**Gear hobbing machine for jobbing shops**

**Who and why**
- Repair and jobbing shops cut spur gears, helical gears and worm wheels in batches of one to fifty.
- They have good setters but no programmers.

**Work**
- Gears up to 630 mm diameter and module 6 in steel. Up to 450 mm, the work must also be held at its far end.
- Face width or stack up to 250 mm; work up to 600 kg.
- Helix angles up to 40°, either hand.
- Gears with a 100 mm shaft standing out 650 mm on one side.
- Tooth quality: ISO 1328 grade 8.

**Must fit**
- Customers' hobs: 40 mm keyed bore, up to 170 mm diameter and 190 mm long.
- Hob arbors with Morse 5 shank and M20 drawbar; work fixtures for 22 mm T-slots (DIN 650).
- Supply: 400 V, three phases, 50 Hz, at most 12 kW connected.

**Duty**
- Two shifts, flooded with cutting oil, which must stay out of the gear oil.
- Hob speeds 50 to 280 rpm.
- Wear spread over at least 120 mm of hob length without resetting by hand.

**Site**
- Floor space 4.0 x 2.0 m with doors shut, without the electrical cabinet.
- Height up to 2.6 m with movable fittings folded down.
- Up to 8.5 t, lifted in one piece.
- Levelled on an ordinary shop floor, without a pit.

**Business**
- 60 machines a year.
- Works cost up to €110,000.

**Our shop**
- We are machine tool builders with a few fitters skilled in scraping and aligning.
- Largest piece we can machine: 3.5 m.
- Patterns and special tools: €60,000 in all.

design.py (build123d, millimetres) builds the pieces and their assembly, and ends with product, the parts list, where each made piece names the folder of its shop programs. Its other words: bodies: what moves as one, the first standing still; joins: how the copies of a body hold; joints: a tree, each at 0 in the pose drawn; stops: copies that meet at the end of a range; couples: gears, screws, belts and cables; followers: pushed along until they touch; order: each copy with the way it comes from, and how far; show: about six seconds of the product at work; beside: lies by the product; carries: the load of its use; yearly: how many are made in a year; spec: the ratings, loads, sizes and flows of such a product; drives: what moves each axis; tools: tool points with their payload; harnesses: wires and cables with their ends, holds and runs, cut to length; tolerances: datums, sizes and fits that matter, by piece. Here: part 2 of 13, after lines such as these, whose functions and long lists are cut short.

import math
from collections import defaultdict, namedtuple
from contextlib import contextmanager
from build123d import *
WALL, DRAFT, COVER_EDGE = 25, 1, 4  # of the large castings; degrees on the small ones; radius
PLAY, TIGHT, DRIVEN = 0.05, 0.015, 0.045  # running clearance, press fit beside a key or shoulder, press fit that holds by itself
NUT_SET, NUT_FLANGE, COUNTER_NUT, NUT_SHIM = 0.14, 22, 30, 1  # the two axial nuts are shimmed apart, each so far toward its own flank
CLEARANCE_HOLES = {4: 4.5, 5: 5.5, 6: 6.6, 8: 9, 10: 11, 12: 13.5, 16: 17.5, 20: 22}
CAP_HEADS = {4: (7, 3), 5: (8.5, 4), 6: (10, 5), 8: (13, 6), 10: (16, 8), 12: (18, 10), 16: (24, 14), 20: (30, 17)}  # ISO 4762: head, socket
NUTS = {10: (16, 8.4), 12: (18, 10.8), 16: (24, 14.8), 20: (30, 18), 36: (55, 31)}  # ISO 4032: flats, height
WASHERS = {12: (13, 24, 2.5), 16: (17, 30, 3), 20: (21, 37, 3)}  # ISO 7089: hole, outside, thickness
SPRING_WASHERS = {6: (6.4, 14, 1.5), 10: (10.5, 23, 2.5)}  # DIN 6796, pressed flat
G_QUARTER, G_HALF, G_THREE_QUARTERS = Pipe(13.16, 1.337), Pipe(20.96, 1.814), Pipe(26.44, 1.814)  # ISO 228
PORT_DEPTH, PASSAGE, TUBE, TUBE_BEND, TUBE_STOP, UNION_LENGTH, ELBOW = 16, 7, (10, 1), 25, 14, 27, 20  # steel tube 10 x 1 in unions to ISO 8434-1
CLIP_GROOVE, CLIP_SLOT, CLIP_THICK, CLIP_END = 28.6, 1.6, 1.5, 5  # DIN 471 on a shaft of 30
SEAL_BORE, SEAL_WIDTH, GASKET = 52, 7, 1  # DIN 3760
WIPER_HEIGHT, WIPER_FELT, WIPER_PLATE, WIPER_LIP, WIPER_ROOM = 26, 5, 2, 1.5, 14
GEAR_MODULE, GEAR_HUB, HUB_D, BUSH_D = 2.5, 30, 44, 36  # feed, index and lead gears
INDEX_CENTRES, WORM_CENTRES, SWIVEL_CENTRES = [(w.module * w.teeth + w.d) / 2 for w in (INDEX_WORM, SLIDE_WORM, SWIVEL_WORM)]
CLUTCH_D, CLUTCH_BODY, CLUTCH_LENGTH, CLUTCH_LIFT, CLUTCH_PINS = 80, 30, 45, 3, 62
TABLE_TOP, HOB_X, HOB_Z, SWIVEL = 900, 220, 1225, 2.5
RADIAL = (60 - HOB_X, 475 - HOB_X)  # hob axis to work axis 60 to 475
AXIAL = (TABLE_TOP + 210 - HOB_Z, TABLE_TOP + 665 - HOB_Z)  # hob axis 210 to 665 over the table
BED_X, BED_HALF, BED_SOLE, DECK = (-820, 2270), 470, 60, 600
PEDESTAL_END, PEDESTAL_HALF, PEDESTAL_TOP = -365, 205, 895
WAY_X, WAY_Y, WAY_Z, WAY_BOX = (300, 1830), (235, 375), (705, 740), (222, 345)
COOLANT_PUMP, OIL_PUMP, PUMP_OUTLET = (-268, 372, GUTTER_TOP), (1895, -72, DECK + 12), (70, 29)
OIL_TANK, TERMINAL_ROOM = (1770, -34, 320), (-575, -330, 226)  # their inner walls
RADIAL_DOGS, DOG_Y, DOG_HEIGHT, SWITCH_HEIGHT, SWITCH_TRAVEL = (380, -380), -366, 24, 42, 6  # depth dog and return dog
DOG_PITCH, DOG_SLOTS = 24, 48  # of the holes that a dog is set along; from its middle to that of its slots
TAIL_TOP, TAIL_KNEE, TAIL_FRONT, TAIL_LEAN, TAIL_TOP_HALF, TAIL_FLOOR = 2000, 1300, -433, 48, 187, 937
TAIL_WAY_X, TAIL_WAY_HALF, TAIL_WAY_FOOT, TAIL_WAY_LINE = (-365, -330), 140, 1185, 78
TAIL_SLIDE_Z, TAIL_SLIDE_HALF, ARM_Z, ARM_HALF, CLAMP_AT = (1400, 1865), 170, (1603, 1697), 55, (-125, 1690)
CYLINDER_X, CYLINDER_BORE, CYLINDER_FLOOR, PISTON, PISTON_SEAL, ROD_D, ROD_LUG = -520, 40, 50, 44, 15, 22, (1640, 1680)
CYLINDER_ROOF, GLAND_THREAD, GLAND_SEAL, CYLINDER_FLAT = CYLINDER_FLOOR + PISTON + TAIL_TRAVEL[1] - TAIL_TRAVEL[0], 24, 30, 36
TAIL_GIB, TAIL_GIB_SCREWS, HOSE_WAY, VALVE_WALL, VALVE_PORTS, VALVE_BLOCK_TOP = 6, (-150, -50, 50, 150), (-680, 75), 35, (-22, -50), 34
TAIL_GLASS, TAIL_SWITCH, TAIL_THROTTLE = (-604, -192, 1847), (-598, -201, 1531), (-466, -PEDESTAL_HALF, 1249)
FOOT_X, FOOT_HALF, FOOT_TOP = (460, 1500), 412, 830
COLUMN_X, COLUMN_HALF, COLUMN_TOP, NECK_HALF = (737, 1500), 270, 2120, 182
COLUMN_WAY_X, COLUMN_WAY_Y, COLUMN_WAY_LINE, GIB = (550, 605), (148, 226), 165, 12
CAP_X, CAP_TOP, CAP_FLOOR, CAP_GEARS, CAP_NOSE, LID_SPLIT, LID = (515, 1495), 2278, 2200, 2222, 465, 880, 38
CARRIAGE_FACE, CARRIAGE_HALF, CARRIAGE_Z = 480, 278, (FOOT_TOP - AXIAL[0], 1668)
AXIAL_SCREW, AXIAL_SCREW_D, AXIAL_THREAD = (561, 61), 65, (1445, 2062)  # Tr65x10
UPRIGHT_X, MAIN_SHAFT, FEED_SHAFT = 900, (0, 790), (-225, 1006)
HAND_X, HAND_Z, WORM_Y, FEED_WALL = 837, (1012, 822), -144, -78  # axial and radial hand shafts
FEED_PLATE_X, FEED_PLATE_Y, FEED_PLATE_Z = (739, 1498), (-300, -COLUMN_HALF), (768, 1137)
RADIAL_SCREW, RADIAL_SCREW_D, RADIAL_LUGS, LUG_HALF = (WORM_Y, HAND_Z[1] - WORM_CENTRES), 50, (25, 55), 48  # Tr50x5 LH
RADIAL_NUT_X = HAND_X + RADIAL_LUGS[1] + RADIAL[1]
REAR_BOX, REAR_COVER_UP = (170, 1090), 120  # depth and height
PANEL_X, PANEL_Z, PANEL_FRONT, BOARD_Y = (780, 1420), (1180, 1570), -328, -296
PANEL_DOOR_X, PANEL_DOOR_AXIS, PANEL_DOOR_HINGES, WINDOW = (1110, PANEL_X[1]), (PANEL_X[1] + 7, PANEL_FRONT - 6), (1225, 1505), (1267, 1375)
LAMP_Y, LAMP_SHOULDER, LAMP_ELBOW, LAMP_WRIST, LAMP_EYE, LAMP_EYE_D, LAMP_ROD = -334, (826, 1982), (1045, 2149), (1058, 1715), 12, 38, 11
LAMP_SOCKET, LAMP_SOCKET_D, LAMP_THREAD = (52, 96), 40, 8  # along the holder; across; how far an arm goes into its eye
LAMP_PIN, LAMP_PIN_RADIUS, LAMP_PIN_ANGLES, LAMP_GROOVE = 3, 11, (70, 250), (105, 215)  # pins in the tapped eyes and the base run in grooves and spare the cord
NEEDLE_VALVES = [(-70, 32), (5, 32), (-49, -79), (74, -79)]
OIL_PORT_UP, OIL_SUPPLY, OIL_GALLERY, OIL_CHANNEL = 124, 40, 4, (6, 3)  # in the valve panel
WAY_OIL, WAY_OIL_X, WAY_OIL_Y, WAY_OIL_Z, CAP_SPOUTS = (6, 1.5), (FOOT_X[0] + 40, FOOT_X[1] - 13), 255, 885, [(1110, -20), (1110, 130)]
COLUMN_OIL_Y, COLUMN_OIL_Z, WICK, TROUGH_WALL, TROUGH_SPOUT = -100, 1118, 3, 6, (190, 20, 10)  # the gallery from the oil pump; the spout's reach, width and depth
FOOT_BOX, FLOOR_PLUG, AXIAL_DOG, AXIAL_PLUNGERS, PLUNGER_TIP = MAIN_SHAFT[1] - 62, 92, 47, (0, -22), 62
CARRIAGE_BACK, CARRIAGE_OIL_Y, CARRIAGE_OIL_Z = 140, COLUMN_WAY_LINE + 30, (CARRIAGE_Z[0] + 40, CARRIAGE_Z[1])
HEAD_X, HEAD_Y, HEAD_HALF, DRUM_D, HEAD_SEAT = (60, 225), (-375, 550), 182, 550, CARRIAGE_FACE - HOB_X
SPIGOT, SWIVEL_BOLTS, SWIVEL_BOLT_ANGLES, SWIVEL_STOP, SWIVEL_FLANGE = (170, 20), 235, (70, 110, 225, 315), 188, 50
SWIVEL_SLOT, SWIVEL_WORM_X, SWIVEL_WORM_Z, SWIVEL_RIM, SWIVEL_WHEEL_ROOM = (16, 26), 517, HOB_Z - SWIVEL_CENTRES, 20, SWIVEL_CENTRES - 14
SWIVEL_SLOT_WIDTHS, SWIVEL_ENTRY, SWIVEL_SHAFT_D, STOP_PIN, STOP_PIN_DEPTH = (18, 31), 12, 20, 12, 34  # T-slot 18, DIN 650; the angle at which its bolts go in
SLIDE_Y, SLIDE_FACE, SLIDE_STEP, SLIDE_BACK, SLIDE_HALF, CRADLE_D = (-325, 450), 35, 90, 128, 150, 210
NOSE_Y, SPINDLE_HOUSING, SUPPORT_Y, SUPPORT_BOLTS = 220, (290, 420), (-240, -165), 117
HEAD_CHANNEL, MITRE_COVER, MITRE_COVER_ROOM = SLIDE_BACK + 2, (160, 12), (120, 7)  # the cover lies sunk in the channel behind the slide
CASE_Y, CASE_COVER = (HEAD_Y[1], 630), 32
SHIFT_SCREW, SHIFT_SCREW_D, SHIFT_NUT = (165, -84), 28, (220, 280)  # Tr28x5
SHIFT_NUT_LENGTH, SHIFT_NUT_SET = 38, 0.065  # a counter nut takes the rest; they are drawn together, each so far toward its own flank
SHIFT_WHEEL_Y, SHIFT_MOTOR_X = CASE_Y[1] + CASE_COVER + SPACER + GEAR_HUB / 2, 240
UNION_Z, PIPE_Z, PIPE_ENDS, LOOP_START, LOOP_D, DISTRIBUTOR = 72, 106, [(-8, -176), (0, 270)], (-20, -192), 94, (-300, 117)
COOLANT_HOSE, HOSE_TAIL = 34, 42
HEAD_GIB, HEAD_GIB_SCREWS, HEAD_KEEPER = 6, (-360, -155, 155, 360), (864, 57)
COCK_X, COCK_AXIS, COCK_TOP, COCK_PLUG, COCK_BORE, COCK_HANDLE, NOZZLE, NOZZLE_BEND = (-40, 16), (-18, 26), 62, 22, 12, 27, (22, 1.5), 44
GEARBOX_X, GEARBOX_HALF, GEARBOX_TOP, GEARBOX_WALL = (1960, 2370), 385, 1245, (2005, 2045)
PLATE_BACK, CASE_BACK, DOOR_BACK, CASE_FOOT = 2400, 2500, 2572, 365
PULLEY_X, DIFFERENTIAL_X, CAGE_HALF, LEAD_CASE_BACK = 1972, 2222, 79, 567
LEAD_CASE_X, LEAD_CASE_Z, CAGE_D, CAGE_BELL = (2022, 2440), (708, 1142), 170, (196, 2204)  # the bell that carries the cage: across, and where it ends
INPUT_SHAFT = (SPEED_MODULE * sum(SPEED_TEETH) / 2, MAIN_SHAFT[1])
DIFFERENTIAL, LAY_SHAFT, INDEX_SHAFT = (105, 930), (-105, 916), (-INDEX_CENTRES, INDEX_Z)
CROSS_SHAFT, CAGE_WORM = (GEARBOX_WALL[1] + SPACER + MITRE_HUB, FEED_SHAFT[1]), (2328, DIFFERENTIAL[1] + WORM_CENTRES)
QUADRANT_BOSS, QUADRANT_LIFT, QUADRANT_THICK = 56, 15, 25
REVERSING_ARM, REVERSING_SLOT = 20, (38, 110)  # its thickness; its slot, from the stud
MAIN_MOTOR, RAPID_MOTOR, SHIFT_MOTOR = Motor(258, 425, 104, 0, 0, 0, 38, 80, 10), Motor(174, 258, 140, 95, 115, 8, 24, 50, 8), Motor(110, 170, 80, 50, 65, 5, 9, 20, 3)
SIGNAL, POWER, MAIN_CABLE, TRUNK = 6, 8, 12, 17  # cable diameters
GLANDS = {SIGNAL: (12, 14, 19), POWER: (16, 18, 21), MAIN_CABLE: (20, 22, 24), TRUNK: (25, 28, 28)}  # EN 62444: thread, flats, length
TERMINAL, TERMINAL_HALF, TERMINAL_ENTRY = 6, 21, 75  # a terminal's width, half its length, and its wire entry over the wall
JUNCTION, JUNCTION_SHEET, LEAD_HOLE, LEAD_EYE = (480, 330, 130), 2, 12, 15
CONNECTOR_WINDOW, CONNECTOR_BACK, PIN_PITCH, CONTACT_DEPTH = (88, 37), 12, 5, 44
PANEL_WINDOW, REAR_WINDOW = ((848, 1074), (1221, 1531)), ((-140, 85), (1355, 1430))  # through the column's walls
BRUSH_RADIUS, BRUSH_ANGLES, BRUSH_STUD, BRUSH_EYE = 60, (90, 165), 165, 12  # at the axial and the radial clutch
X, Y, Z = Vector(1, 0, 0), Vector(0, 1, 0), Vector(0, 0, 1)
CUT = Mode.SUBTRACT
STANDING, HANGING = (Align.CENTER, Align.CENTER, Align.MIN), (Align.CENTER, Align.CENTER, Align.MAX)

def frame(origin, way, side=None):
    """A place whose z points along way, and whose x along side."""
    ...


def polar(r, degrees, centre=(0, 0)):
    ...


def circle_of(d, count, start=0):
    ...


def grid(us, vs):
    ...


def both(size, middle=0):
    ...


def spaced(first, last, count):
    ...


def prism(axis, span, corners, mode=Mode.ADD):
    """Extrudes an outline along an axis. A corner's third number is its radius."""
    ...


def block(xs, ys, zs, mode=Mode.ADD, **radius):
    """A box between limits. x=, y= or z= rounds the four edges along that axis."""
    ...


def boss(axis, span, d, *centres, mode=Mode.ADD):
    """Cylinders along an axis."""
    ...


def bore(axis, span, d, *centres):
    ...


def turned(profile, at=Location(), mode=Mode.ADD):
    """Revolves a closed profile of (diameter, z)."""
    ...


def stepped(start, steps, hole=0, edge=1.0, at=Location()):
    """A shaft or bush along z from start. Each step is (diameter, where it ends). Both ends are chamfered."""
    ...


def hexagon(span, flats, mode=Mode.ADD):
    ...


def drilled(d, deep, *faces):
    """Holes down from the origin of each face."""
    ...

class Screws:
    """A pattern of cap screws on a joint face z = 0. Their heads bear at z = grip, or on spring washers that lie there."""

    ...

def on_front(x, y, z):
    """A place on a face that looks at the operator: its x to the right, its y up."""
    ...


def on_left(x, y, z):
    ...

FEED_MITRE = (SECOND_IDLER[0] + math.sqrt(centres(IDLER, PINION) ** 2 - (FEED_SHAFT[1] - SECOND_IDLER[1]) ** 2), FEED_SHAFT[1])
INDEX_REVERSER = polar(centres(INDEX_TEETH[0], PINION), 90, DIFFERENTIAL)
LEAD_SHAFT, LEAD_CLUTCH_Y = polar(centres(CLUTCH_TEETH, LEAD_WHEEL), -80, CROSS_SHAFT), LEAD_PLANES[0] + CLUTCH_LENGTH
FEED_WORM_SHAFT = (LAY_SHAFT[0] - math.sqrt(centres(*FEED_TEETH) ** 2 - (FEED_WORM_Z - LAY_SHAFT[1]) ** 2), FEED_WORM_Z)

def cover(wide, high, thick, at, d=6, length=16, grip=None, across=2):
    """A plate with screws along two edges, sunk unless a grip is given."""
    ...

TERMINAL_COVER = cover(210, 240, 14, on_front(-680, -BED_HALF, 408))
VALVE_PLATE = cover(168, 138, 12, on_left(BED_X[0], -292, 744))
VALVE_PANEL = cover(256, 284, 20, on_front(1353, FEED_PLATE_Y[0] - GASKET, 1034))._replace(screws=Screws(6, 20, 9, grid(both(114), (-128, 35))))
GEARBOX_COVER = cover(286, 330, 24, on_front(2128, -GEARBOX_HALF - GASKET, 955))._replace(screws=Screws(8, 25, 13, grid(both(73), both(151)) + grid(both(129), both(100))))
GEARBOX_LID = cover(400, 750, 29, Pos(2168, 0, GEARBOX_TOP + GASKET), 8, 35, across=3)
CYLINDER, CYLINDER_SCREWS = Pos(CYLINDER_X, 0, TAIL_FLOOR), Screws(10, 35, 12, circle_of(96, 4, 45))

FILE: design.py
CYLINDER_PORTS = [on_left(-CYLINDER_FLAT, 0, CYLINDER_FLOOR - 11), on_front(0, -CYLINDER_FLAT, CYLINDER_ROOF - 10)]  # to lift, to lower
TAIL_GIB_FACE = frame((sum(TAIL_WAY_X) / 2, TAIL_WAY_HALF + PLAY, sum(TAIL_SLIDE_Z) / 2), Y, Z)
PRESSURE_VALVE, THROTTLE_VALVE, CHECK_VALVE = on_left(BED_X[0], 20, TAIL_FLOOR + 14), on_front(*TAIL_THROTTLE), CYLINDER * CYLINDER_PORTS[0]
BLOCK_PORTS = [frame((0, VALVE_BLOCK_TOP, z), Y) for z in VALVE_PORTS]
CHECK_PORTS = [frame((0, 24, z), Y) for z in (22, 50, 78)]  # from the throttle; the pilot gallery's outlet and inlet
PACK_PORTS, LUBE_PORT = [Pos(-85, y, 225) for y in both(25)], frame((35, 78, 80), Y)
HAND_VALVE_PORTS = [Pos(*at, -VALVE_PLATE.thick - 60) * Rot(180, 0, 0) for at in grid(both(17), both(17))]  # T, B, P, A
SWITCH_SCREWS = Screws(5, 12, 3, [(-36, -42), (36, 42)])

COLUMN_KEEPERS = [frame((1000, side * 398, WAY_Z[0] - PLAY), -Z, X * -side) for side in (-1, 1)]
COLUMN_KEEPER_SCREWS = Screws(12, 45, 25, grid(spaced(-400, 400, 5), [0]))
COLUMN_GIB_FACE = on_front(sum(FOOT_X) / 2, -WAY_Y[1] - PLAY, sum(WAY_Z) / 2)
DOG_FACES = [Pos(along, -398 - DOG_Y, 25) * Rot(0, 0, 180 * (along > 0)) for along in RADIAL_DOGS]  # on a keeper, at the end of the travel; set along its x, a dog trips sooner
DOG_SCREWS = Screws(6, 20, 8, grid(both(DOG_SLOTS, DOG_PITCH / 2), [0]))
RADIAL_DOG_HOLES, AXIAL_DOG_HOLES = [Screws(6, 20, 8, grid(range(DOG_PITCH // 2 - DOG_SLOTS, DOG_SLOTS + last - first + DOG_PITCH // 2, DOG_PITCH), [0])) for first, last in (RADIAL, AXIAL)]
COLUMN_WAYS = [frame((COLUMN_WAY_X[1], side * COLUMN_WAY_LINE, (FOOT_TOP + COLUMN_TOP - 20) / 2), -X, Z * side) for side in (-1, 1)]
COLUMN_WAY_SCREWS = Screws(12, 60, 36, grid(spaced(-590, 590, 7), [0]))
CARRIAGE_KEEPERS = [frame((COLUMN_WAY_X[1] + PLAY, side * 257, sum(CARRIAGE_Z) / 2), X, Z * -side) for side in (-1, 1)]
CARRIAGE_KEEPER_SCREWS = Screws(12, 35, 14, grid(spaced(-325, 325, 6), [0]))
CAP_SCREWS = Screws(16, 50, WALL, grid((790, 1120, 1440), both(222)))
FRONT_LID_SCREWS = Screws(8, 35, 22, grid((600, 840), both(257)))
REAR_LID_SCREWS = Screws(8, 35, 22, grid((930, 1430), both(257)))
SCREW_FLANGE_SCREWS = Screws(8, 25, 11, circle_of(116, 4, 45))
SCREW_FLANGE, SCREW_HOOD = frame((*AXIAL_SCREW, COLUMN_TOP), -Z), Pos(*AXIAL_SCREW, CAP_TOP + LID)
AXIAL_NUT, AXIAL_NUT_SCREWS = Pos(*AXIAL_SCREW, CARRIAGE_Z[1] - NUT_FLANGE - NUT_SHIM - COUNTER_NUT), Screws(10, 60, 42, circle_of(106, 4, 45))
NUT_BRACKET, NUT_BRACKET_SCREWS = Pos(RADIAL_NUT_X + 60, WORM_Y, DECK), Screws(16, 50, 28, grid((100, 160), both(42)))
NUT_BRACKET_DOWELS = grid([65], both(45))
RADIAL_NUT, RADIAL_NUT_SCREWS = frame((RADIAL_NUT_X + 20, *RADIAL_SCREW), -X), Screws(8, 25, 11, circle_of(86, 4, 45))
SLEEVES = [frame((UPRIGHT_X, *MAIN_SHAFT), X), frame((UPRIGHT_X, 0, HOB_Z), Z), frame((FEED_MITRE[0], *FEED_SHAFT), X)]  # foot, carriage, feed box
SLEEVE_CAP_SCREWS = Screws(6, 16, 5, circle_of(105, 4, 45))
FEED_PLATE_FACE = on_front(0, FEED_PLATE_Y[1], 0)
FEED_PLATE_SCREWS = Screws(10, 35, 19, grid((785, 918, 1150, 1470), [1121]) + grid((918, 1150, 1470), [786]))
DIAL_FACES, DIAL_RING_SCREWS = [on_front(HAND_X, FEED_PLATE_Y[0], z) for z in HAND_Z], Screws(5, 16, 8, circle_of(79, 3, 30))
CARRIAGE_END = frame((UPRIGHT_X + 60, 0, HOB_Z), X)
SWIVEL_OILER = frame((SWIVEL_WORM_X, CARRIAGE_HALF, SWIVEL_WORM_Z + 34), Y)  # its hole ends on the swivel wheel's teeth, over the worm
CARRIAGE_CAP, CARRIAGE_CAP_SCREWS = on_front(520, -CARRIAGE_HALF, 1450), Screws(5, 16, 8, circle_of(46, 3, 90))
TRIP_RAIL, TRIP_RAIL_SCREWS = CARRIAGE_KEEPERS[0] * Pos(0, 15, 27), Screws(4, 12, 5, grid((-260, 0, 260), [0]))
CARRIAGE_STOP, CARRIAGE_EYE = frame((610, -120, COLUMN_TOP), -Z), Pos(CARRIAGE_FACE + 30, -20, CARRIAGE_Z[1])  # the latter is for an eye bolt
PANEL_FACE, PANEL_SCREWS = on_front(0, -COLUMN_HALF, 0), Screws(8, 25, 8, grid((1124, 1350), (1290, 1478)))
PANEL_SIDE, PANEL_SIDE_SCREWS = on_left(PANEL_X[0], -302, 1418), Screws(5, 12, 0, grid([0], both(47)))
BOARD_FACE, BOARD_SCREWS = on_front(WINDOW[0], BOARD_Y, WINDOW[1]), Screws(4, 12, 6, grid(both(115), both(168)))
PANEL_HOOD, PANEL_HOOD_SCREWS = Pos(1008, -298, PANEL_Z[1]), Screws(5, 16, 8, grid(both(180), [0]))
REAR_BOX_FACE, REAR_BOX_SCREWS = frame((COLUMN_X[1], 0, FOOT_TOP + REAR_BOX[1] / 2), X), Screws(6, 20, 3, grid(both(170), (-200, 440)))
REAR_COVER = cover(470, 780, 3, REAR_BOX_FACE * Pos(0, REAR_COVER_UP, REAR_BOX[0]), 5, 12, 3)
LIMIT_BOX, LIMIT_BOX_SCREWS = on_left(COLUMN_X[0], -232, 1401), Screws(6, 50, 38, grid([-10], both(78)))
LAMP_BASE, LAMP_BASE_SCREWS = on_front(LAMP_SHOULDER[0], -COLUMN_HALF, LAMP_SHOULDER[1]), Screws(6, 50, 41, grid(both(35), both(33)))
LAMP_SCREW, LAMP_AIM = Screws(6, 20, LAMP_EYE, [(0, 0)], sprung=True), Plane(origin=(-33, 34, -73), x_dir=(230, 85, 0), z_dir=(85, -230, 73)).location  # from the wrist
LAMP_STEM, SOCKET_SCREW = on_front(0, 0, 0) * Rot(0, 0, 253), frame((0, -LAMP_SOCKET_D / 2 - 8, 68), -Y)
EYE_RIM = frame((LAMP_EYE_D / 2, 0, LAMP_EYE / 2), X)
EYE_PIN, BASE_PIN = [polar(LAMP_PIN_RADIUS, angle) for angle in LAMP_PIN_ANGLES]
SHADE_FACE, SHADE_SCREWS = Pos(0, 0, 78), Screws(4, 12, 1.5, grid(both(25), [0]))
AXIAL_DOGS = [frame((COLUMN_WAY_X[1] + PLAY + 27, LIMIT_BOX.position.Y - at, LIMIT_BOX.position.Z - end), X, Z * end) for at, end in zip(AXIAL_PLUNGERS, AXIAL)]
CAP_DOWELS, FEED_PLATE_DOWELS, DOOR_GRIP = [(955, 222), (1280, -222)], [(1030, 1118), (1050, 796)], (PANEL_DOOR_X[0] + 20, WINDOW[1])
OIL_PORTS = [frame((x, OIL_PORT_UP, 0), -Z) for x in (OIL_SUPPLY, *[x for x, _ in NEEDLE_VALVES[1:]])]  # in the valve panel's back: supply, cap gears, axial screw, bed ways
FEED_OIL = Pos(NEEDLE_VALVES[0][0], 52)  # the first valve's way through the feed plate
FEED_OIL_PORT = VALVE_PANEL.at * FEED_OIL * Pos(0, 0, FEED_PLATE_Y[0] - GASKET - FEED_PLATE_Y[1]) * Rot(180, 0, 0)
WAY_OIL_PORT, WAY_OIL_PLUG = frame((COLUMN_X[1], 120, WAY_OIL_Z), X), frame((WAY_OIL_X[1], COLUMN_HALF, WAY_OIL_Z), Y)
BRUSH_FEET = [on_front(HAND_X, wall, up) * Pos(*polar(BRUSH_RADIUS, angle)) for wall, up, angle in zip((FEED_WALL - 14, FEED_WALL), HAND_Z, BRUSH_ANGLES)]
COLUMN_WIPERS = [frame((x, y, WAY_Z[1]), X * end, Y * end) for x, end in ((FOOT_X[0] + WIPER_ROOM, -1), (FOOT_X[1], 1)) for y in both(sum(WAY_Y) / 2)]
CARRIAGE_WIPERS = [frame((COLUMN_WAY_X[0], y, z), Z * end, Y * end) for z, end in ((CARRIAGE_Z[0] + WIPER_ROOM, -1), (CARRIAGE_Z[1] - WIPER_ROOM, 1)) for y in both(sum(COLUMN_WAY_Y) / 2)]
COLUMN_WIPER_SCREWS, CARRIAGE_WIPER_SCREWS = [Screws(5, 16, WIPER_FELT + WIPER_PLATE, grid(both(apart), [15])) for apart in (35, 25)]
OIL_TROUGH, TROUGH_SCREWS = frame((HAND_X, WORM_Y, RADIAL_SCREW[1] - LUG_HALF), -Z), Screws(6, 20, 12, grid(both(sum(RADIAL_LUGS) / 2), [0]))
COLUMN_OIL_IN, COLUMN_OIL_OUT = frame((COLUMN_X[1] - 30, COLUMN_HALF, COLUMN_OIL_Z), Y), frame((COLUMN_X[1], COLUMN_OIL_Y, COLUMN_OIL_Z), X)
FRONT_RECESS_MOUTH, WICKS = on_left(COLUMN_X[0], FEED_SHAFT[0] + 3, FEED_SHAFT[1] + 6), grid([COLUMN_WAY_X[0] + 8], both(CARRIAGE_OIL_Y))

HEAD = Pos(HOB_X, 0, HOB_Z) * Rot(SWIVEL, 0, 0)  # the following faces are from the hob's centre
HEAD_KEEPERS = [frame((HEAD_X[0], HEAD_KEEPER[1], side * 167), -X, Y * -side) for side in (-1, 1)]
HEAD_KEEPER_SCREWS = Screws(10, 25, 7, grid(spaced(-412, 412, 9), [0]))
SWIVEL_FACE, SWIVEL_WHEEL_SCREWS = frame((HEAD_SEAT, 0, 0), X), Screws(10, 60, 35, circle_of(230, 6))
STOP_PIN_SEAT = HEAD * SWIVEL_FACE * Pos(0, SWIVEL_STOP, -STOP_PIN_DEPTH)
NOSE_CAP, NOSE_CAP_SCREWS = frame((0, SPINDLE_HOUSING[0], 0), -Y), Screws(6, 50, 38, [polar(62, a) for a in (40, 110, 250, 320)])
TAIL_CAP, TAIL_CAP_SCREWS = frame((0, SPINDLE_HOUSING[1], 0), Y), Screws(8, 35, 21, [(-30, -58), (35, -85), (35, 85), (-30, 58)])
CASE_FACE, CASE_SCREWS = frame((0, CASE_Y[0], 0), Y), Screws(12, 35, 14, grid((135, 185), both(132)))
CASE_COVER_FACE, CASE_COVER_SCREWS = frame((0, CASE_Y[1], 0), Y), Screws(8, 35, 23, grid(spaced(-52, 196, 3), both(164)) + [(-162, 0)])
CASE_DOWELS, HEAD_DOWELS = [(10, -164), (134, 164)], grid([160], both(132))  # the cover's on the case, and the case's on the head
WHEEL_FLANGE, WHEEL_FLANGE_SCREWS = frame((0, CASE_Y[0], 0), -Y), Screws(6, 16, 5, circle_of(205, 4, 45))
SHIFT_FACE, SHIFT_SCREWS = frame((0, CASE_Y[1] + CASE_COVER, 0), Y), Screws(6, 70, 60, [(112, 165), (175, 165), (107, -42), (200, -45)])
SHIFT_MOTOR_FACE = frame((SHIFT_MOTOR_X, SHIFT_WHEEL_Y, SHIFT_SCREW[1] + WORM_CENTRES), -X)
SHIFT_MOTOR_SCREWS = Screws(5, 16, 9, circle_of(SHIFT_MOTOR.circle, 4, 45))
SHIFT_NUT_FACE, SHIFT_NUT_SCREWS = frame((SLIDE_BACK, SHIFT_NUT[0] + SHIFT_NUT_LENGTH / 2, SHIFT_SCREW[1]), -X), Screws(8, 35, 23, grid(both(10), [0]))
SHIFT_NUT_END = frame((SHIFT_SCREW[0], SHIFT_NUT[0], SHIFT_SCREW[1]), Y)
COUNTER_NUT_FACE, COUNTER_NUT_SCREWS = Pos(0, 0, SHIFT_NUT_LENGTH), Screws(6, 20, 10, [(16, 15), (-16, -15)])
SUPPORT_FACE, SUPPORT_SCREWS = frame((SLIDE_FACE, sum(SUPPORT_Y) / 2, 0), -X), Screws(12, 45, 25, grid([0], both(SUPPORT_BOLTS)))
DISTRIBUTOR_FACE, DISTRIBUTOR_SCREW = frame((SLIDE_FACE, *DISTRIBUTOR), -X), Screws(10, 60, 45, [(0, 0)])
NOZZLE_FOOT, NOZZLE_SCREWS = Pos(95, -50, HEAD_HALF), Screws(6, 20, 10, grid([0], both(32)))
SHIFT_DOGS, SHIFT_DOG_SCREWS = Pos(92, 215, HEAD_HALF), Screws(6, 50, 38, grid([8], both(72)))
HEAD_GIB_FACE = frame(((HEAD_X[0] + SLIDE_STEP) / 2, HEAD_KEEPER[1], -SLIDE_HALF - PLAY / 2), -Z, Y)
SHIFT_RINGS = [frame((SHIFT_SCREW[0], y, SHIFT_SCREW[1]), Y * side) for y, side in ((CASE_Y[1], -1), (CASE_Y[1] + CASE_COVER, 1))]
SHIFT_RING_SCREWS = Screws(6, 16, 4, circle_of(76, 3))
HOSE_CLAMP, HOSE_CLAMP_SCREWS = frame((168, 420, HEAD_HALF), Z, Y), Screws(6, 70, 58, grid([0], both(26)))  # on the head
HEAD_CLIP = frame((185, -325, HEAD_HALF), Z, Y)  # keeps the shift limits' cable out of the swivel joint
HEAD_OILERS = [Pos(75, y, HEAD_HALF) for y in (-200, 330)]  # for the slide's ways
MITRE_COVER_FACE, MITRE_COVER_SCREWS = frame((HEAD_CHANNEL + MITRE_COVER[1], 6, 0), -X), Screws(5, 16, 6, circle_of(140, 4, 25))
CASE_GLASS, *CASE_PLUGS = [frame((x, CASE_Y[1] + CASE_COVER, z), Y) for x, z in ((-70, -85), (0, -135), (0, 135))]  # level, drain and filler
COCK_TAIL, COCK_FACE = Pos(COCK_AXIS[0], 0, COCK_TOP), on_front(COCK_AXIS[0], -20, COCK_AXIS[1])

GEARBOX_FEET, GEARBOX_SCREWS = [Pos(2145, y, DECK) for y in both(425)], Screws(16, 50, 32, grid(both(75), [0]))
PLATE_FACE = frame((GEARBOX_X[1], 0, 0), X)
PLATE_SCREWS = Screws(10, 35, 19, grid(both(372), spaced(640, 1205, 3)))
GEARBOX_DOWELS, PLATE_DOWELS, GEARBOX_EYES = grid([2145], both(425)), grid(both(372), [1100]), grid([2230], both(372))
BRUSH, BRUSH_SCREWS = frame((GEARBOX_WALL[1], FEED_WORM_SHAFT[0] + GEAR_HUB / 2 + CLUTCH_LENGTH - 10, CROSS_SHAFT[1]), X), Screws(5, 16, 6, grid([0], (48, 66)))
CASE_LATCH = frame((DOOR_BACK - 20, -325, 560), X)
INTERLOCK, INTERLOCK_SCREWS = frame((CASE_BACK - 56, -250, 450), X), Screws(4, 12, 5, grid([-19], both(10)))
TONGUE_FACE, TONGUE_SCREWS = INTERLOCK * Pos(0, 0, 61), Screws(6, 50, 44, grid([0], both(14)))
LEAD_COVER_FACE = frame((0, LEAD_CASE_BACK, 0), Y, -X)
LEAD_COVER_SCREWS = Screws(5, 12, 4, [(-2070, 719), (-2404, 719), (-2429, 919), (-2404, 1131), (-2250, 1131), (-2070, 903)])
CHANGE_CASE_FACE, CHANGE_CASE_SCREWS = frame((PLATE_BACK, 0, 0), X), Screws(8, 25, 8, grid(both(350), (680, 930, 1170)))
GUARD_FACE, GUARD_SCREWS = frame((GEARBOX_WALL[0], 0, 0), -X, -Y), Screws(5, 12, 2, grid(both(120, -INPUT_SHAFT[0]), [970]))
CROSS_FLANGE, CROSS_FLANGE_SCREWS = frame((CROSS_SHAFT[0], GEARBOX_HALF, CROSS_SHAFT[1]), Y), Screws(6, 20, 9, circle_of(152, 4, 45))
LEAD_BRUSH_FOOT, LEAD_BRUSH = [frame((CROSS_SHAFT[0], y, CROSS_SHAFT[1] + BRUSH_RADIUS), Y, -Z) for y in (GEARBOX_HALF + 14, LEAD_CLUTCH_Y - 10)]
LEAD_CASE_FACE, LEAD_CASE_SCREWS = frame((0, GEARBOX_HALF, 0), Y, -X), Screws(8, 25, 12, grid((-2340, -2040), (LEAD_CASE_Z[0] - 14, LEAD_CASE_Z[1] + 14)))
RAPID_MOTOR_FACE, RAPID_MOTOR_SCREWS = frame((CROSS_SHAFT[0], LEAD_CASE_BACK, CROSS_SHAFT[1]), -Y), Screws(8, 25, 14, circle_of(RAPID_MOTOR.circle, 4, 45))
CAGE_SCREWS, CAGE_WHEEL_SCREWS = Screws(8, 25, 10, circle_of(151, 4, 45)), Screws(8, 35, 21, circle_of(84, 4, 45))
FEED_FLANGE, FEED_FLANGE_SCREWS = frame((GEARBOX_WALL[0], *FEED_SHAFT), -X), Screws(6, 20, 9, circle_of(88, 4, 45))
LEAK_PORT = frame((0, 32, 28), Y)  # under that flange's hub, outside its seal
END_SCREW = Screws(10, 25, 5, [(0, 0)], sprung=True)
QUADRANT_FACE, QUADRANT_SCREW = frame((-50, 1, QUADRANT_THICK / 2), -Y), Screws(10, 35, 18, [(0, 0)])
INDEX_BOSS, LEAD_BOSS = frame((PLATE_BACK, *LAY_SHAFT), X) * Rot(0, 0, 10), frame((CAGE_WORM[0], GEARBOX_HALF, CAGE_WORM[1]), Y, -X)
BOSS_SCREWS, ARM_SCREWS, FEED_ARM_SCREW = Screws(8, 25, 6, circle_of(96, 3)), Screws(12, 35, REVERSING_ARM, grid((48, 78), [0])), Screws(12, 35, REVERSING_ARM, [(78, 0)])
INDEX_ARM = frame((PLATE_BACK, *INDEX_REVERSER), X, Z)  # its gear is in mesh for right-hand hobs, and slid out for left-hand ones
FEED_ARM = frame((PLATE_BACK, -290, 960), X) * Rot(0, 0, 68)  # swung out for the downward feed, and in for climb hobbing
LEAD_ARM = frame((2238, GEARBOX_HALF, 1000), Y, Z)  # slid in for a helix of the other hand
OIL_COCK, GEARBOX_GLASS, BREATHER = on_front(2200, -GEARBOX_HALF, 1205), Pos(20, -109, GEARBOX_COVER.thick), Pos(0, 270, GEARBOX_LID.thick)


# ---------------------------------------------------------------- Circuits, terminals and glands
Circuit = namedtuple("Circuit", "d section cores")  # each core is (net, amps)
Strip = namedtuple("Strip", "count face at screws firsts")


def three_phase(name, amps, d=POWER, section=1.5):
    return Circuit(d, section, [(f"{name} {phase}", amps) for phase in "UVW"] + [("PE", 0)])


def contacts(*signals):
    return Circuit(SIGNAL, 0.75, [("+24V", 0.2 * len(signals))] + [(signal, 0.2) for signal in signals])


def load(name, amps):
    return Circuit(SIGNAL, 0.75, [(name, amps), ("0V", amps)])


COMMANDS = ["lamp on", "hob direction", "inch", "feed axis", "hob stop", "feed stop", "pumps stop", "ready", "pumps start", "rapid", "hob start", "coolant on", "mode", "emergency stop"]
COLUMN_CIRCUITS = {
    "Panel": Circuit(None, 0.75, contacts(*COMMANDS).cores + [("0V", 0.2)]), "Programme board": contacts("plunge", "climb", "second cut", "shift step"),
    "Axial limits": contacts("upper limit", "lower limit"), "Lamp": load("lamp", 1.7), "Shift limits": contacts("near limit", "far limit"),
    "Axial clutch": load("axial clutch", 1), "Radial clutch": load("radial clutch", 1),
}
CIRCUITS = {
    "Main motor": three_phase("main", 15, MAIN_CABLE, 4), "Rapid motor": three_phase("rapid", 2.6), "Shift motor": three_phase("shift", 0.4),
    "Power pack": three_phase("hydraulic", 1.9), "Coolant pump": three_phase("coolant", 0.4), "Oil pump": three_phase("oil", 0.4),
    "Way oil pump": load("table oil", 1.7), "Feed clutch": load("feed clutch", 1), "Oil pressure": contacts("oil pressure"), "Bed inlet": Circuit(MAIN_CABLE, None, []),
    "Inner limit": contacts("inner limit"), "Outer limit": contacts("outer limit"), "Door switch": contacts("door shut"), "Tailstock switch": contacts("table left", "table right"),
    "Lead clutch": load("axial clutch", 1),  # in parallel with the axial clutch: the differential follows the carriage alone
    "Column": Circuit(TRUNK, 0.75, [core for circuit in COLUMN_CIRCUITS.values() for core in circuit.cores] + [("PE", 0)]), **COLUMN_CIRCUITS,
}


def terminal_strip(face, under, *row):
    """A rail on a wall, with a sheet under it. The row names circuits; a number is so many spare terminals."""
    firsts, count = {}, 0
    for item in row:
        firsts[item], count = count, count + (len(CIRCUITS[item].cores) if item in CIRCUITS else item)
    screws = Screws(5, 16, 2 + under, grid(both(count * TERMINAL / 2 - 12), [32]))
    return Strip(count, face, face * Pos(0, 0, under), screws, {name: first for name, first in firsts.items() if name in CIRCUITS})


def entry(strip, circuit, side=1):
    """The middle of a circuit's wire entries, on the upper or the lower side. The column's cable takes the rear strip from its start."""
    middle = strip.firsts.get(circuit, 0) + (len(CIRCUITS[circuit].cores) - strip.count) / 2
    return strip.at * frame((middle * TERMINAL, side * TERMINAL_HALF, TERMINAL_ENTRY), Y * side)


def connector_holes(deep, *faces):
    for face in faces:
        with BuildSketch(Plane(face)) as window:
            RectangleRounded(*CONNECTOR_WINDOW, 4)
        extrude(window.sketch, -deep, mode=CUT)
    CONNECTOR_SCREWS.tap(*faces)


def gland_holes(seats, deep, more=0, within=Location()):
    for circuit, seat in seats.items():
        drilled(GLANDS[CIRCUITS[circuit].d][0] + more, deep, within.inverse() * seat)


JUNCTION_FACE = frame((1670, BED_HALF, 290), Y, -X)
INLETS = {name: JUNCTION_FACE * frame((end * JUNCTION[0] / 2, -102, out), X * end) for name, end, out in (("Power", -1, 45), ("Control", 1, 85))}
INLETS["Bed"] = frame((-700, BED_HALF, 400), Y)
POWER_INSERT, CONTROL_INSERT = ("Power", "16 pins, 16 A 500 V"), ("Control", "72 pins, 10 A 250 V")
CONNECTOR_SCREWS, EARTH_STUD, EARTH_COLLAR = Screws(4, 12, 4, grid(both(51.5), both(16))), Screws(6, 16, JUNCTION_SHEET, [(-40, -130)]), 12
JUNCTION_SCREWS, JUNCTION_LID_SCREWS = Screws(6, 16, JUNCTION_SHEET, grid(both(160), both(130))), Screws(5, 12, JUNCTION_SHEET, grid(*[both(size / 2 - 8) for size in JUNCTION[:2]]))
BED_STRIP = terminal_strip(on_front(TERMINAL_COVER.at.position.X, TERMINAL_ROOM[1], 345), 0, "Tailstock switch", 1, "Coolant pump", 1, "Power pack", 1, "Way oil pump", 1, "Inner limit", 1, "Outer limit")
JUNCTION_STRIP = terminal_strip(JUNCTION_FACE * Pos(0, -15), JUNCTION_SHEET, "Door switch", 2, "Lead clutch", 1, "Rapid motor", 2, "Main motor", 2, "Oil pump", 1, "Feed clutch", 2, "Oil pressure", 1,
                                "Column", 3, "Shift motor")
REAR_STRIP = terminal_strip(REAR_BOX_FACE * Pos(0, 150), 3, *COLUMN_CIRCUITS, 5, "Shift motor")
ROOM_GLANDS = {name: on_front(entry(BED_STRIP, name).position.X, TERMINAL_ROOM[1], 450 if name == "Inner limit" else 480) for name in BED_STRIP.firsts}
INLET_GLANDS = {"Bed inlet": on_front(BED_STRIP.at.position.X, TERMINAL_ROOM[1], TERMINAL_ROOM[2] + 24)}
WALL_GLANDS = {name: frame((entry(JUNCTION_STRIP, name).position.X + 2 * TERMINAL, BED_HALF, 545), Y) for name in ("Main motor", "Oil pump", "Feed clutch", "Oil pressure")}
WALL_GLANDS["Coolant pump"] = frame((-715, PEDESTAL_HALF, 700), Y)
DECK_GLANDS = {"Oil pump": Pos(1785, -8, DECK), "Feed clutch": Pos(1985, -160, DECK), "Oil pressure": Pos(1730, OIL_PUMP[1], DECK)}
JUNCTION_GLANDS = {name: Pos(*tuple(entry(JUNCTION_STRIP, name).position)[:2], JUNCTION_FACE.position.Z + JUNCTION[1] / 2) for name in JUNCTION_STRIP.firsts}
REAR_INLETS = {name: frame((x, COLUMN_HALF - 5, z), Y) for name, x, z in (("Column", 1600, 1750), ("Shift motor", 1560, 1400))}
REAR_OUTLETS = {"Shift motor": frame((1535, COLUMN_HALF - 5, 1850), Y)}
LAMP_GLANDS = {"Lamp": LAMP_BASE * frame((0, 45, 26), Y), "Shift limits": LAMP_BASE * frame((-8, -45, 20), -Y)}
LEADS = {  # where its cable leaves each bought unit
    "Main motor": frame((60, 160, -112), X), "Rapid motor": frame((-49, 112, -84), -X), "Shift motor": frame((0, 78, -92), -Z),
    "Coolant pump": frame((-32, 66, 117), -X), "Oil pump": frame((-32, 66, 117), -X), "Hydraulic power pack": Pos(35, -97, 320), "Lubrication pump": frame((70, 45, 57), X),
    "Radial switch": frame((0, 0, 0), -Z), "Door switch": frame((-65, 0, 0), -Z), "Tailstock switch": frame((0, -30, 0), -Z), "Clutch brush": frame((0, 0, 0), -Z),
    "Stud brush": frame((0, BRUSH_EYE - 1, 0), Y), "Limit switch box": frame((-32, 14, 0), -Z), "Shift limit switch": Pos(-10, -70, 44),
    "Programme board": frame((40, -40, 0), -Z), "Lamp socket": frame((0, 0, LAMP_SOCKET[0]), -Z), "Pressure switch": Pos(0, 0, 42),
}
GEARBOX_GLANDS = {"Feed clutch": BRUSH * LEADS["Clutch brush"] * Pos(0, 0, GEARBOX_WALL[1] - GEARBOX_WALL[0])}
CASE_GLANDS = {"Door switch": INTERLOCK * LEADS["Door switch"] * Pos(0, 0, INTERLOCK.position.X - PLATE_BACK)}
LEAD_GLANDS = {"Lead clutch": on_left(LEAD_CASE_X[0], *tuple(LEAD_BRUSH.position)[1:])}
CABLE_CLIPS = [frame((BED_X[1], y, 565), X) for y in (-150, 380)] + [frame((2150, BED_HALF, 565), Y, -X)]
CLUTCH_CLIPS = [on_front(*at) * Rot(0, 0, turn) for at, turn in (((990, -105, 1280), 70), ((858, -173, 1250), 245))]  # behind the button plate
LEAD_EYES, EYE_THICK = [(775, -205, 950), (775, -205, 1062), (925, -215, 1118)], 12  # cast in the column; they keep the brushes' leads off the clutches
LOOM_CLIPS = [frame((BED_X[0] + 62, y, BED_SOLE + WALL), Z, Y) for y in (200, 40, -120)]  # on the bed's floor, inside the door
OIL_HOSE_CLIP = frame((OIL_PUMP[0], 300, DECK), Z, Y)  # from here the column's oil hose follows the radial travel
CLIP_SCREW, LOOM_CLIP_SCREW, CLIP_BAND = Screws(5, 12, 2, [(0, 12)]), Screws(6, 16, 2, [(0, 16)]), 1.5

TIE_BAR_FACE = frame((COLUMN_X[1], 0, REAR_WINDOW[1][0] + 12), X)  # a sill for the column's rear window
TIE_BAR, TIE_BAR_SCREWS = (190, 32, 23, 2), Screws(5, 16, 5, grid(both(80), [-25]))  # length, flange, shelf, sheet
TIE_SLOT, TIE_SLOTS, TIE_PITCH, TIE_LINE = (5, 8), 13, 14, 14  # a row of slots in the shelf, so far from the wall


# ---------------------------------------------------------------- Parts list
IRON, STEEL, SHEET, C45, SHAFT_STEEL = "cast iron GJL-300", "mild steel S235", "steel DC01", "steel C45", "alloy steel 42CrMo4"
GEAR_STEEL, BRONZE, ALUMINIUM, ALUMINIUM_SHEET = "case-hardening steel 16MnCr5", "bronze CuSn12", "aluminium 6061-T6", "aluminium 5052-H32"
CAST_ALUMINIUM, BRASS, COPPER, HARD_BRONZE = "aluminium A356", "brass C360", "copper", "bronze CuAl10"
GREEN, OXIDE, BRIGHT, BLACK = "#9db88f paint", "#5e3d38 paint", "steel", "blackened steel"
WAXED = "#9a9143 paint"  # machined faces under yellow preserving wax
PIECES = {}


def made(name, material, finish, **more):
    PIECES[name] = {"folder": name.lower().replace(" ", "_").replace("-", "_"), "material": material, "finish": finish, **more}
    return lambda function: function


def bought(name, sold_as, material, finish, grams=None, **more):
    PIECES[name] = {"bought": sold_as, "material": material, "finish": finish, **({"grams": grams} if grams else {}), **more}
    return lambda function: function


def thread(male, d, pitch, span, at=Location()):
    start, end = [[round(v, 3) for v in (at * Pos(0, 0, z)).position] for z in span]
    return {"male": male, "d": d, "pitch": pitch, "from": start, "to": end}


# ---------------------------------------------------------------- Standard parts and bought units
def make_cap_screw(d, length):
    head, socket = CAP_HEADS[d]
    with BuildPart() as screw:
        stepped(-length, [(d, 0), (head, d)], edge=0.06 * d)
        hexagon((0.45 * d, d), socket, CUT)
    return screw.part


def make_set_screw(d, length):
    with BuildPart() as screw:
        stepped(-length, [(d, 0)], edge=0.1 * d)
        hexagon((-0.5 * d, 0), d / 2, CUT)
    return screw.part


def make_threaded_rod(d, length):
    with BuildPart() as stud:
        stepped(-length, [(d, 0)])
    return stud.part


def make_dowel(d, length):
    with BuildPart() as dowel:
        stepped(0, [(d, length)], edge=0.5)
    return dowel.part


def make_nut(d):
    flats, high = NUTS[d]
    with BuildPart() as nut:
        stepped(0, [(1.16 * flats, high)], d, 0.08 * flats)
        hexagon((0, high), flats, Mode.INTERSECT)
    return nut.part


def make_washer(d, sprung=False):
    hole, outside, thick = (SPRING_WASHERS if sprung else WASHERS)[d]
    with BuildPart() as washer:
        boss("z", (0, thick), outside)
        bore("z", (0, thick), hole)
    return washer.part


def make_shaft_seal(d, outside, wide):
    """Its air side lies on z = 0."""
    with BuildPart() as seal:
        turned([(d + 3, 0), (outside, 0), (outside, wide), (outside - 3, wide), (outside - 3, 1.5), (d + 5, 1.5), (d + 5, wide - 1), (d + 2, wide - 1), (d, wide - 2.5)])
    return seal.part


@bought("Circlip", "shaft circlip DIN 471 30 x 1.5, groove 28.6 x 1.6", "spring steel", BLACK, 3.2, flexible=True)
def make_circlip():
    with BuildPart() as clip:
        boss("z", (0, CLIP_THICK), CLIP_GROOVE + 5.4, (0, 0.8))
        block(both(6.1), (-CLIP_GROOVE / 2 - 5, 0), (0, CLIP_THICK), z=2)
        bore("z", (0, CLIP_THICK), CLIP_GROOVE)
        block(both(2.1), (-CLIP_GROOVE, 0), (0, CLIP_THICK), CUT)
        bore("z", (0, CLIP_THICK), 2, *grid(both(4.1), [-CLIP_GROOVE / 2 - 2.5]))
    return clip.part


def male_port(pipe):
    return [thread(True, *pipe, (0, -12))]


def union_nut(at=Location()):
    """The body and nut of a cutting-ring union, with the socket for its tube."""
    stepped(0, [(16, UNION_LENGTH)], at=at)
    with BuildSketch(Plane(at).offset(UNION_LENGTH)) as nut:
        RegularPolygon(9.5, 6, major_radius=False)
    extrude(nut.sketch, -15)
    drilled(TUBE[0], UNION_LENGTH - TUBE_STOP, at * Pos(0, 0, UNION_LENGTH))
    drilled(PASSAGE, UNION_LENGTH, at * Pos(0, 0, UNION_LENGTH))


@bought("Tube union", "straight cutting-ring union 10 L x G1/4", STEEL, "zinc steel", 45, threads=male_port(G_QUARTER))
def make_tube_union():
    with BuildPart() as union:
        stepped(-12, [(G_QUARTER.d, 2)])
        hexagon((0, 8), 19)
        union_nut()
        bore("z", both(12), PASSAGE)
    return union.part


@bought("Hose union", "crimped hose end DN6 with swivel stud G1/4", STEEL, "zinc steel", 50, threads=male_port(G_QUARTER))
def make_hose_union():
    with BuildPart() as union:
        stepped(-12, [(G_QUARTER.d, 2), (17, UNION_LENGTH)])
        hexagon((0, 8), 19)
        bore("z", (-12, UNION_LENGTH), 5)
    return union.part


ELBOW_OUTLET = frame((0, 0, ELBOW), Y)


@bought("Tube elbow", "adjustable cutting-ring elbow 10 L x G1/4", STEEL, "zinc steel", 80, threads=male_port(G_QUARTER))
def make_tube_elbow():
    with BuildPart() as elbow:
        stepped(-12, [(G_QUARTER.d, 12)])
        hexagon((0, 7), 19)
        block(both(9), both(9), both(10, ELBOW), z=3)
        union_nut(ELBOW_OUTLET)
        bore("z", (-12, ELBOW + 4), PASSAGE + 1)
    return elbow.part


@bought("Hose clamp", "pipe clamp DIN 3015-1, group 5, for 34 mm", "PP", "black plastic", 40)
def make_hose_clamp():
    with BuildPart() as clamp:
        block(both(15), both(35.5), (0, HOSE_CLAMP_SCREWS.grip), z=3)
        bore("x", both(15), COOLANT_HOSE + 0.2, (0, HOSE_CLAMP_SCREWS.grip / 2))
        HOSE_CLAMP_SCREWS.clear()
    return clamp.part


@bought("Hose tail", "hose tail G3/4 with crimp sleeve, for hose 25 x 34, straight, swivelling", STEEL, BLACK, 190, threads=[thread(True, *G_THREE_QUARTERS, (0, -14))])
def make_hose_tail():
    with BuildPart() as fitting:
        stepped(-14, [(G_THREE_QUARTERS.d, 12), (COOLANT_HOSE + 3, HOSE_TAIL)], 19)
        hexagon((0, 9), 32)
    return fitting.part


DRAIN_PLUG_D = 20.955  # thread's major diameter
DRAIN_PLUG_PITCH = 1.814  # thread pitch
DRAIN_PLUG_L = 14  # length under the collar
DRAIN_PLUG_COLLAR = 26  # collar diameter
DRAIN_PLUG_C = 4  # collar thickness
DRAIN_PLUG_S = 10  # hexagon across flats, socket or head
DRAIN_PLUG_SOCKET = 7.5  # socket depth, 0 with a hexagon head
DRAIN_PLUG_HEAD = 0  # hexagon head's height above the collar, 0 with a socket


@bought("Drain plug", "screw plug DIN908 G1/2, steel, hexagon socket 10, with captive nbr seal", STEEL, "zinc steel", 46.4, threads=[thread(True, DRAIN_PLUG_D, DRAIN_PLUG_PITCH, (-1.5 * DRAIN_PLUG_PITCH, -DRAIN_PLUG_L))])
def make_drain_plug():
    with BuildPart() as plug:
        Cylinder(DRAIN_PLUG_D / 2, DRAIN_PLUG_L, align=(Align.CENTER, Align.CENTER, Align.MAX))
        chamfer(plug.edges().group_by(Axis.Z)[0], 0.7 * DRAIN_PLUG_PITCH)
        with BuildSketch():  # the undercut where the thread runs out
            Circle(DRAIN_PLUG_D / 2 + 1)
            Circle(DRAIN_PLUG_D / 2 - 0.8 * DRAIN_PLUG_PITCH, mode=Mode.SUBTRACT)
        extrude(amount=-1.5 * DRAIN_PLUG_PITCH, mode=Mode.SUBTRACT)
        Cylinder(DRAIN_PLUG_COLLAR / 2, DRAIN_PLUG_C, align=(Align.CENTER, Align.CENTER, Align.MIN))
        chamfer(plug.edges().group_by(Axis.Z)[-1], 0.5)
        if DRAIN_PLUG_HEAD:
            with BuildPart(mode=Mode.PRIVATE) as head:
                with BuildSketch(Plane.XY.offset(DRAIN_PLUG_C)):
                    RegularPolygon(DRAIN_PLUG_S / 2, 6, major_radius=False)
                extrude(amount=DRAIN_PLUG_HEAD)
                with Locations((0, 0, DRAIN_PLUG_C)):  # the corners are turned off at 30 degrees
                    Cone(DRAIN_PLUG_S * 0.475 + 1.732 * DRAIN_PLUG_HEAD, DRAIN_PLUG_S * 0.475, DRAIN_PLUG_HEAD, align=(Align.CENTER, Align.CENTER, Align.MIN), mode=Mode.INTERSECT)
            add(head.part)
        if DRAIN_PLUG_SOCKET:
            with BuildSketch(Plane.XY.offset(DRAIN_PLUG_C)):
                RegularPolygon(DRAIN_PLUG_S / 2, 6, major_radius=False)
            extrude(amount=-DRAIN_PLUG_SOCKET, mode=Mode.SUBTRACT)
    return plug.part


@bought("Breather", "filler plug with breather G1/2", "PA6", "black plastic", 20, threads=male_port(G_HALF))
def make_breather():
    with BuildPart() as plug:
        stepped(-12, [(G_HALF.d, 0), (32, 18)], edge=1.5)
        bore("z", (-12, 12), 12)
        bore("x", both(16), 2, (0, 8))
    return plug.part


def make_cable_gland(d):
    size, flats, long = GLANDS[d]
    with BuildPart() as gland:
        stepped(-8, [(size, long)])
        for span in ((0, 4), (7, long - 3)):
            hexagon(span, flats)
        bore("z", (-8, long), d + 0.2)
    return gland.part


def make_gland_nut(d):
    size, flats, _ = GLANDS[d]
    with BuildPart() as nut:
        hexagon((0, 3), flats + 2)
        bore("z", (0, 3), size)
    return nut.part


def make_terminal_strip(count):
    """Terminals on a rail to EN 60715, TH 35-7.5, on two raised brackets."""
    half, rail = count * TERMINAL / 2, TERMINAL_ENTRY - 30
    with BuildPart() as terminals:
        block(both(half), both(17.5), (rail, rail + 7.5))
        body = [(TERMINAL_HALF, rail + 7.5), (TERMINAL_HALF, TERMINAL_ENTRY + 6), (13, TERMINAL_ENTRY + 16)]
        prism("x", both(half), body + [(-y, z) for y, z in body[::-1]])
        bore("z", (TERMINAL_ENTRY + 9, TERMINAL_ENTRY + 16), 4, *grid(spaced(*both(half - TERMINAL / 2), count), both(8)))
        for x in both(half - 12):
            prism("x", both(10, x), [(-15, rail), (20, rail), (20, 2), (40, 2), (40, 0), (18, 0), (18, rail - 2), (-15, rail - 2)])
            bore("z", (0, 2), CLEARANCE_HOLES[5], (x, 32))
    return terminals.part


@bought("Wing screw", "wing screw DIN 316 M6x25", STEEL, "zinc steel", 12, threads=[thread(True, 6, 1, (0, -LAMP_SCREW.length))])
def make_wing_screw():
    with BuildPart() as screw:
        stepped(-LAMP_SCREW.length, [(LAMP_SCREW.d, 0), (12, 8)], edge=0.6)
        for side in (-1, 1):
            prism("y", both(1.2), [(side * 4, 2), (side * 16, 7, 4), (side * 16, 16, 4), (side * 7, 16, 3), (side * 4, 8)])
    return screw.part


def make_connector():
    """Bulkhead housing, size 16B of EN 175301-801, with its insert and the pegs for the hood's levers."""
    with BuildPart() as connector:
        block(both(56.5), both(21.5), (0, CONNECTOR_SCREWS.grip), z=5)
        block(both(46.5), both(21.5), (CONNECTOR_SCREWS.grip, 29), z=4)
        block(both(43), both(18), (12, 29), CUT, z=2)
        block(both(42), both(17), (-CONNECTOR_BACK, 0), z=4)
        boss("y", both(26), 6, *grid(both(30), [18]))
        CONNECTOR_SCREWS.clear()
    return connector.part


@bought("Earth stud", "earthing stud M6 with collar and nut", "brass", "brass", 14, threads=[thread(True, 6, 1, (0, -EARTH_STUD.length))])
def make_earth_stud():
    with BuildPart() as stud:
        stepped(-EARTH_STUD.length, [(EARTH_STUD.d, EARTH_COLLAR + 9)], edge=0.6)
        for span in ((0, EARTH_COLLAR), (EARTH_COLLAR + 1, EARTH_COLLAR + 6)):
            hexagon(span, 10)
    return stud.part


@bought("Pressure switch", "oil pressure switch G1/4, closes at 1 bar, 24 V, with lead", STEEL, "zinc steel", 90, threads=male_port(G_QUARTER))
def make_pressure_switch():
    with BuildPart() as switch:
        stepped(-12, [(G_QUARTER.d, 0), (23, 32), (12, LEADS["Pressure switch"].position.Z)])
        hexagon((0, 14), 24)
        bore("z", (-12, 0), 3)
    return switch.part


JUNCTION_TYPE = "terminal box 480 x 330 x 130, sheet steel, IP54, with two connector flanges"
JUNCTION_FLANGES = [JUNCTION_FACE.inverse() * INLETS[name] for name in ("Power", "Control")]


@bought("Junction box", JUNCTION_TYPE, STEEL, GREEN, 6200, threads=[thread(False, 5, 0.8, (JUNCTION[2], JUNCTION[2] - 14), Pos(*at)) for at in JUNCTION_LID_SCREWS.points]
        + [thread(False, 4, 0.7, (0, -8), seat) for seat in CONNECTOR_SCREWS.seats(JUNCTION_FLANGES, 0)])
def make_junction_box():
    wide, high, deep = JUNCTION
    with BuildPart() as box:
        block(both(wide / 2), both(high / 2), (0, deep), z=4)
        block(both(wide / 2 - JUNCTION_SHEET), both(high / 2 - JUNCTION_SHEET), (JUNCTION_SHEET, deep), CUT, z=2)
        for x, y in JUNCTION_LID_SCREWS.points:
            block(both(6.5, x), both(6.5, y), (deep - 16, deep), z=2)
        with Locations(*JUNCTION_FLANGES):
            Box(115, 46, 8, align=HANGING)
        connector_holes(8, *JUNCTION_FLANGES)
        EARTH_STUD.clear()
        gland_holes(JUNCTION_GLANDS, JUNCTION_SHEET, 0.5, JUNCTION_FACE)
        JUNCTION_SCREWS.clear()
        JUNCTION_STRIP.screws.clear(JUNCTION_FACE.inverse() * JUNCTION_STRIP.face)
        JUNCTION_LID_SCREWS.tap(Pos(0, 0, deep))
    return box.part


@bought("Junction box lid", JUNCTION_TYPE, STEEL, GREEN, 2500)
def make_junction_box_lid():
    with BuildPart() as plate:
        block(both(JUNCTION[0] / 2), both(JUNCTION[1] / 2), (0, JUNCTION_SHEET), z=4)
        JUNCTION_LID_SCREWS.clear()
    return plate.part


def p_clip(d, screw):
    """A band round a cable that runs along x, with a foot for its screw."""
    middle = (0, d / 2 + CLIP_BAND)
    boss("x", both(screw.d), d + 2 * CLIP_BAND, middle)
    block(both(screw.d), (0, screw.points[0][1] + screw.d + 1), (0, screw.grip))
    bore("x", both(screw.d), d + 0.2, middle)
    screw.clear()


@bought("Cable clip", "cable clip for 6 mm, with a hole for M5", "PA6", "black plastic", 1)
def make_cable_clip():
    with BuildPart() as clip:
        p_clip(SIGNAL, CLIP_SCREW)
    return clip.part


@bought("Loom clip", "cable clip for 12 mm, with a hole for M6", "PA6", "black plastic", 2)
def make_loom_clip():
    with BuildPart() as clip:
        p_clip(MAIN_CABLE, LOOM_CLIP_SCREW)
    return clip.part


@bought("Grommet", "cable grommet for 6 mm, hole 15, wall 12, oil-resistant NBR", "rubber NBR", "black rubber", 3)
def make_grommet():
    with BuildPart() as grommet:
        stepped(-2, [(LEAD_EYE + 1.5, 0), (LEAD_EYE, EYE_THICK), (LEAD_EYE + 6, EYE_THICK + 2)], SIGNAL + 0.2)
    return grommet.part
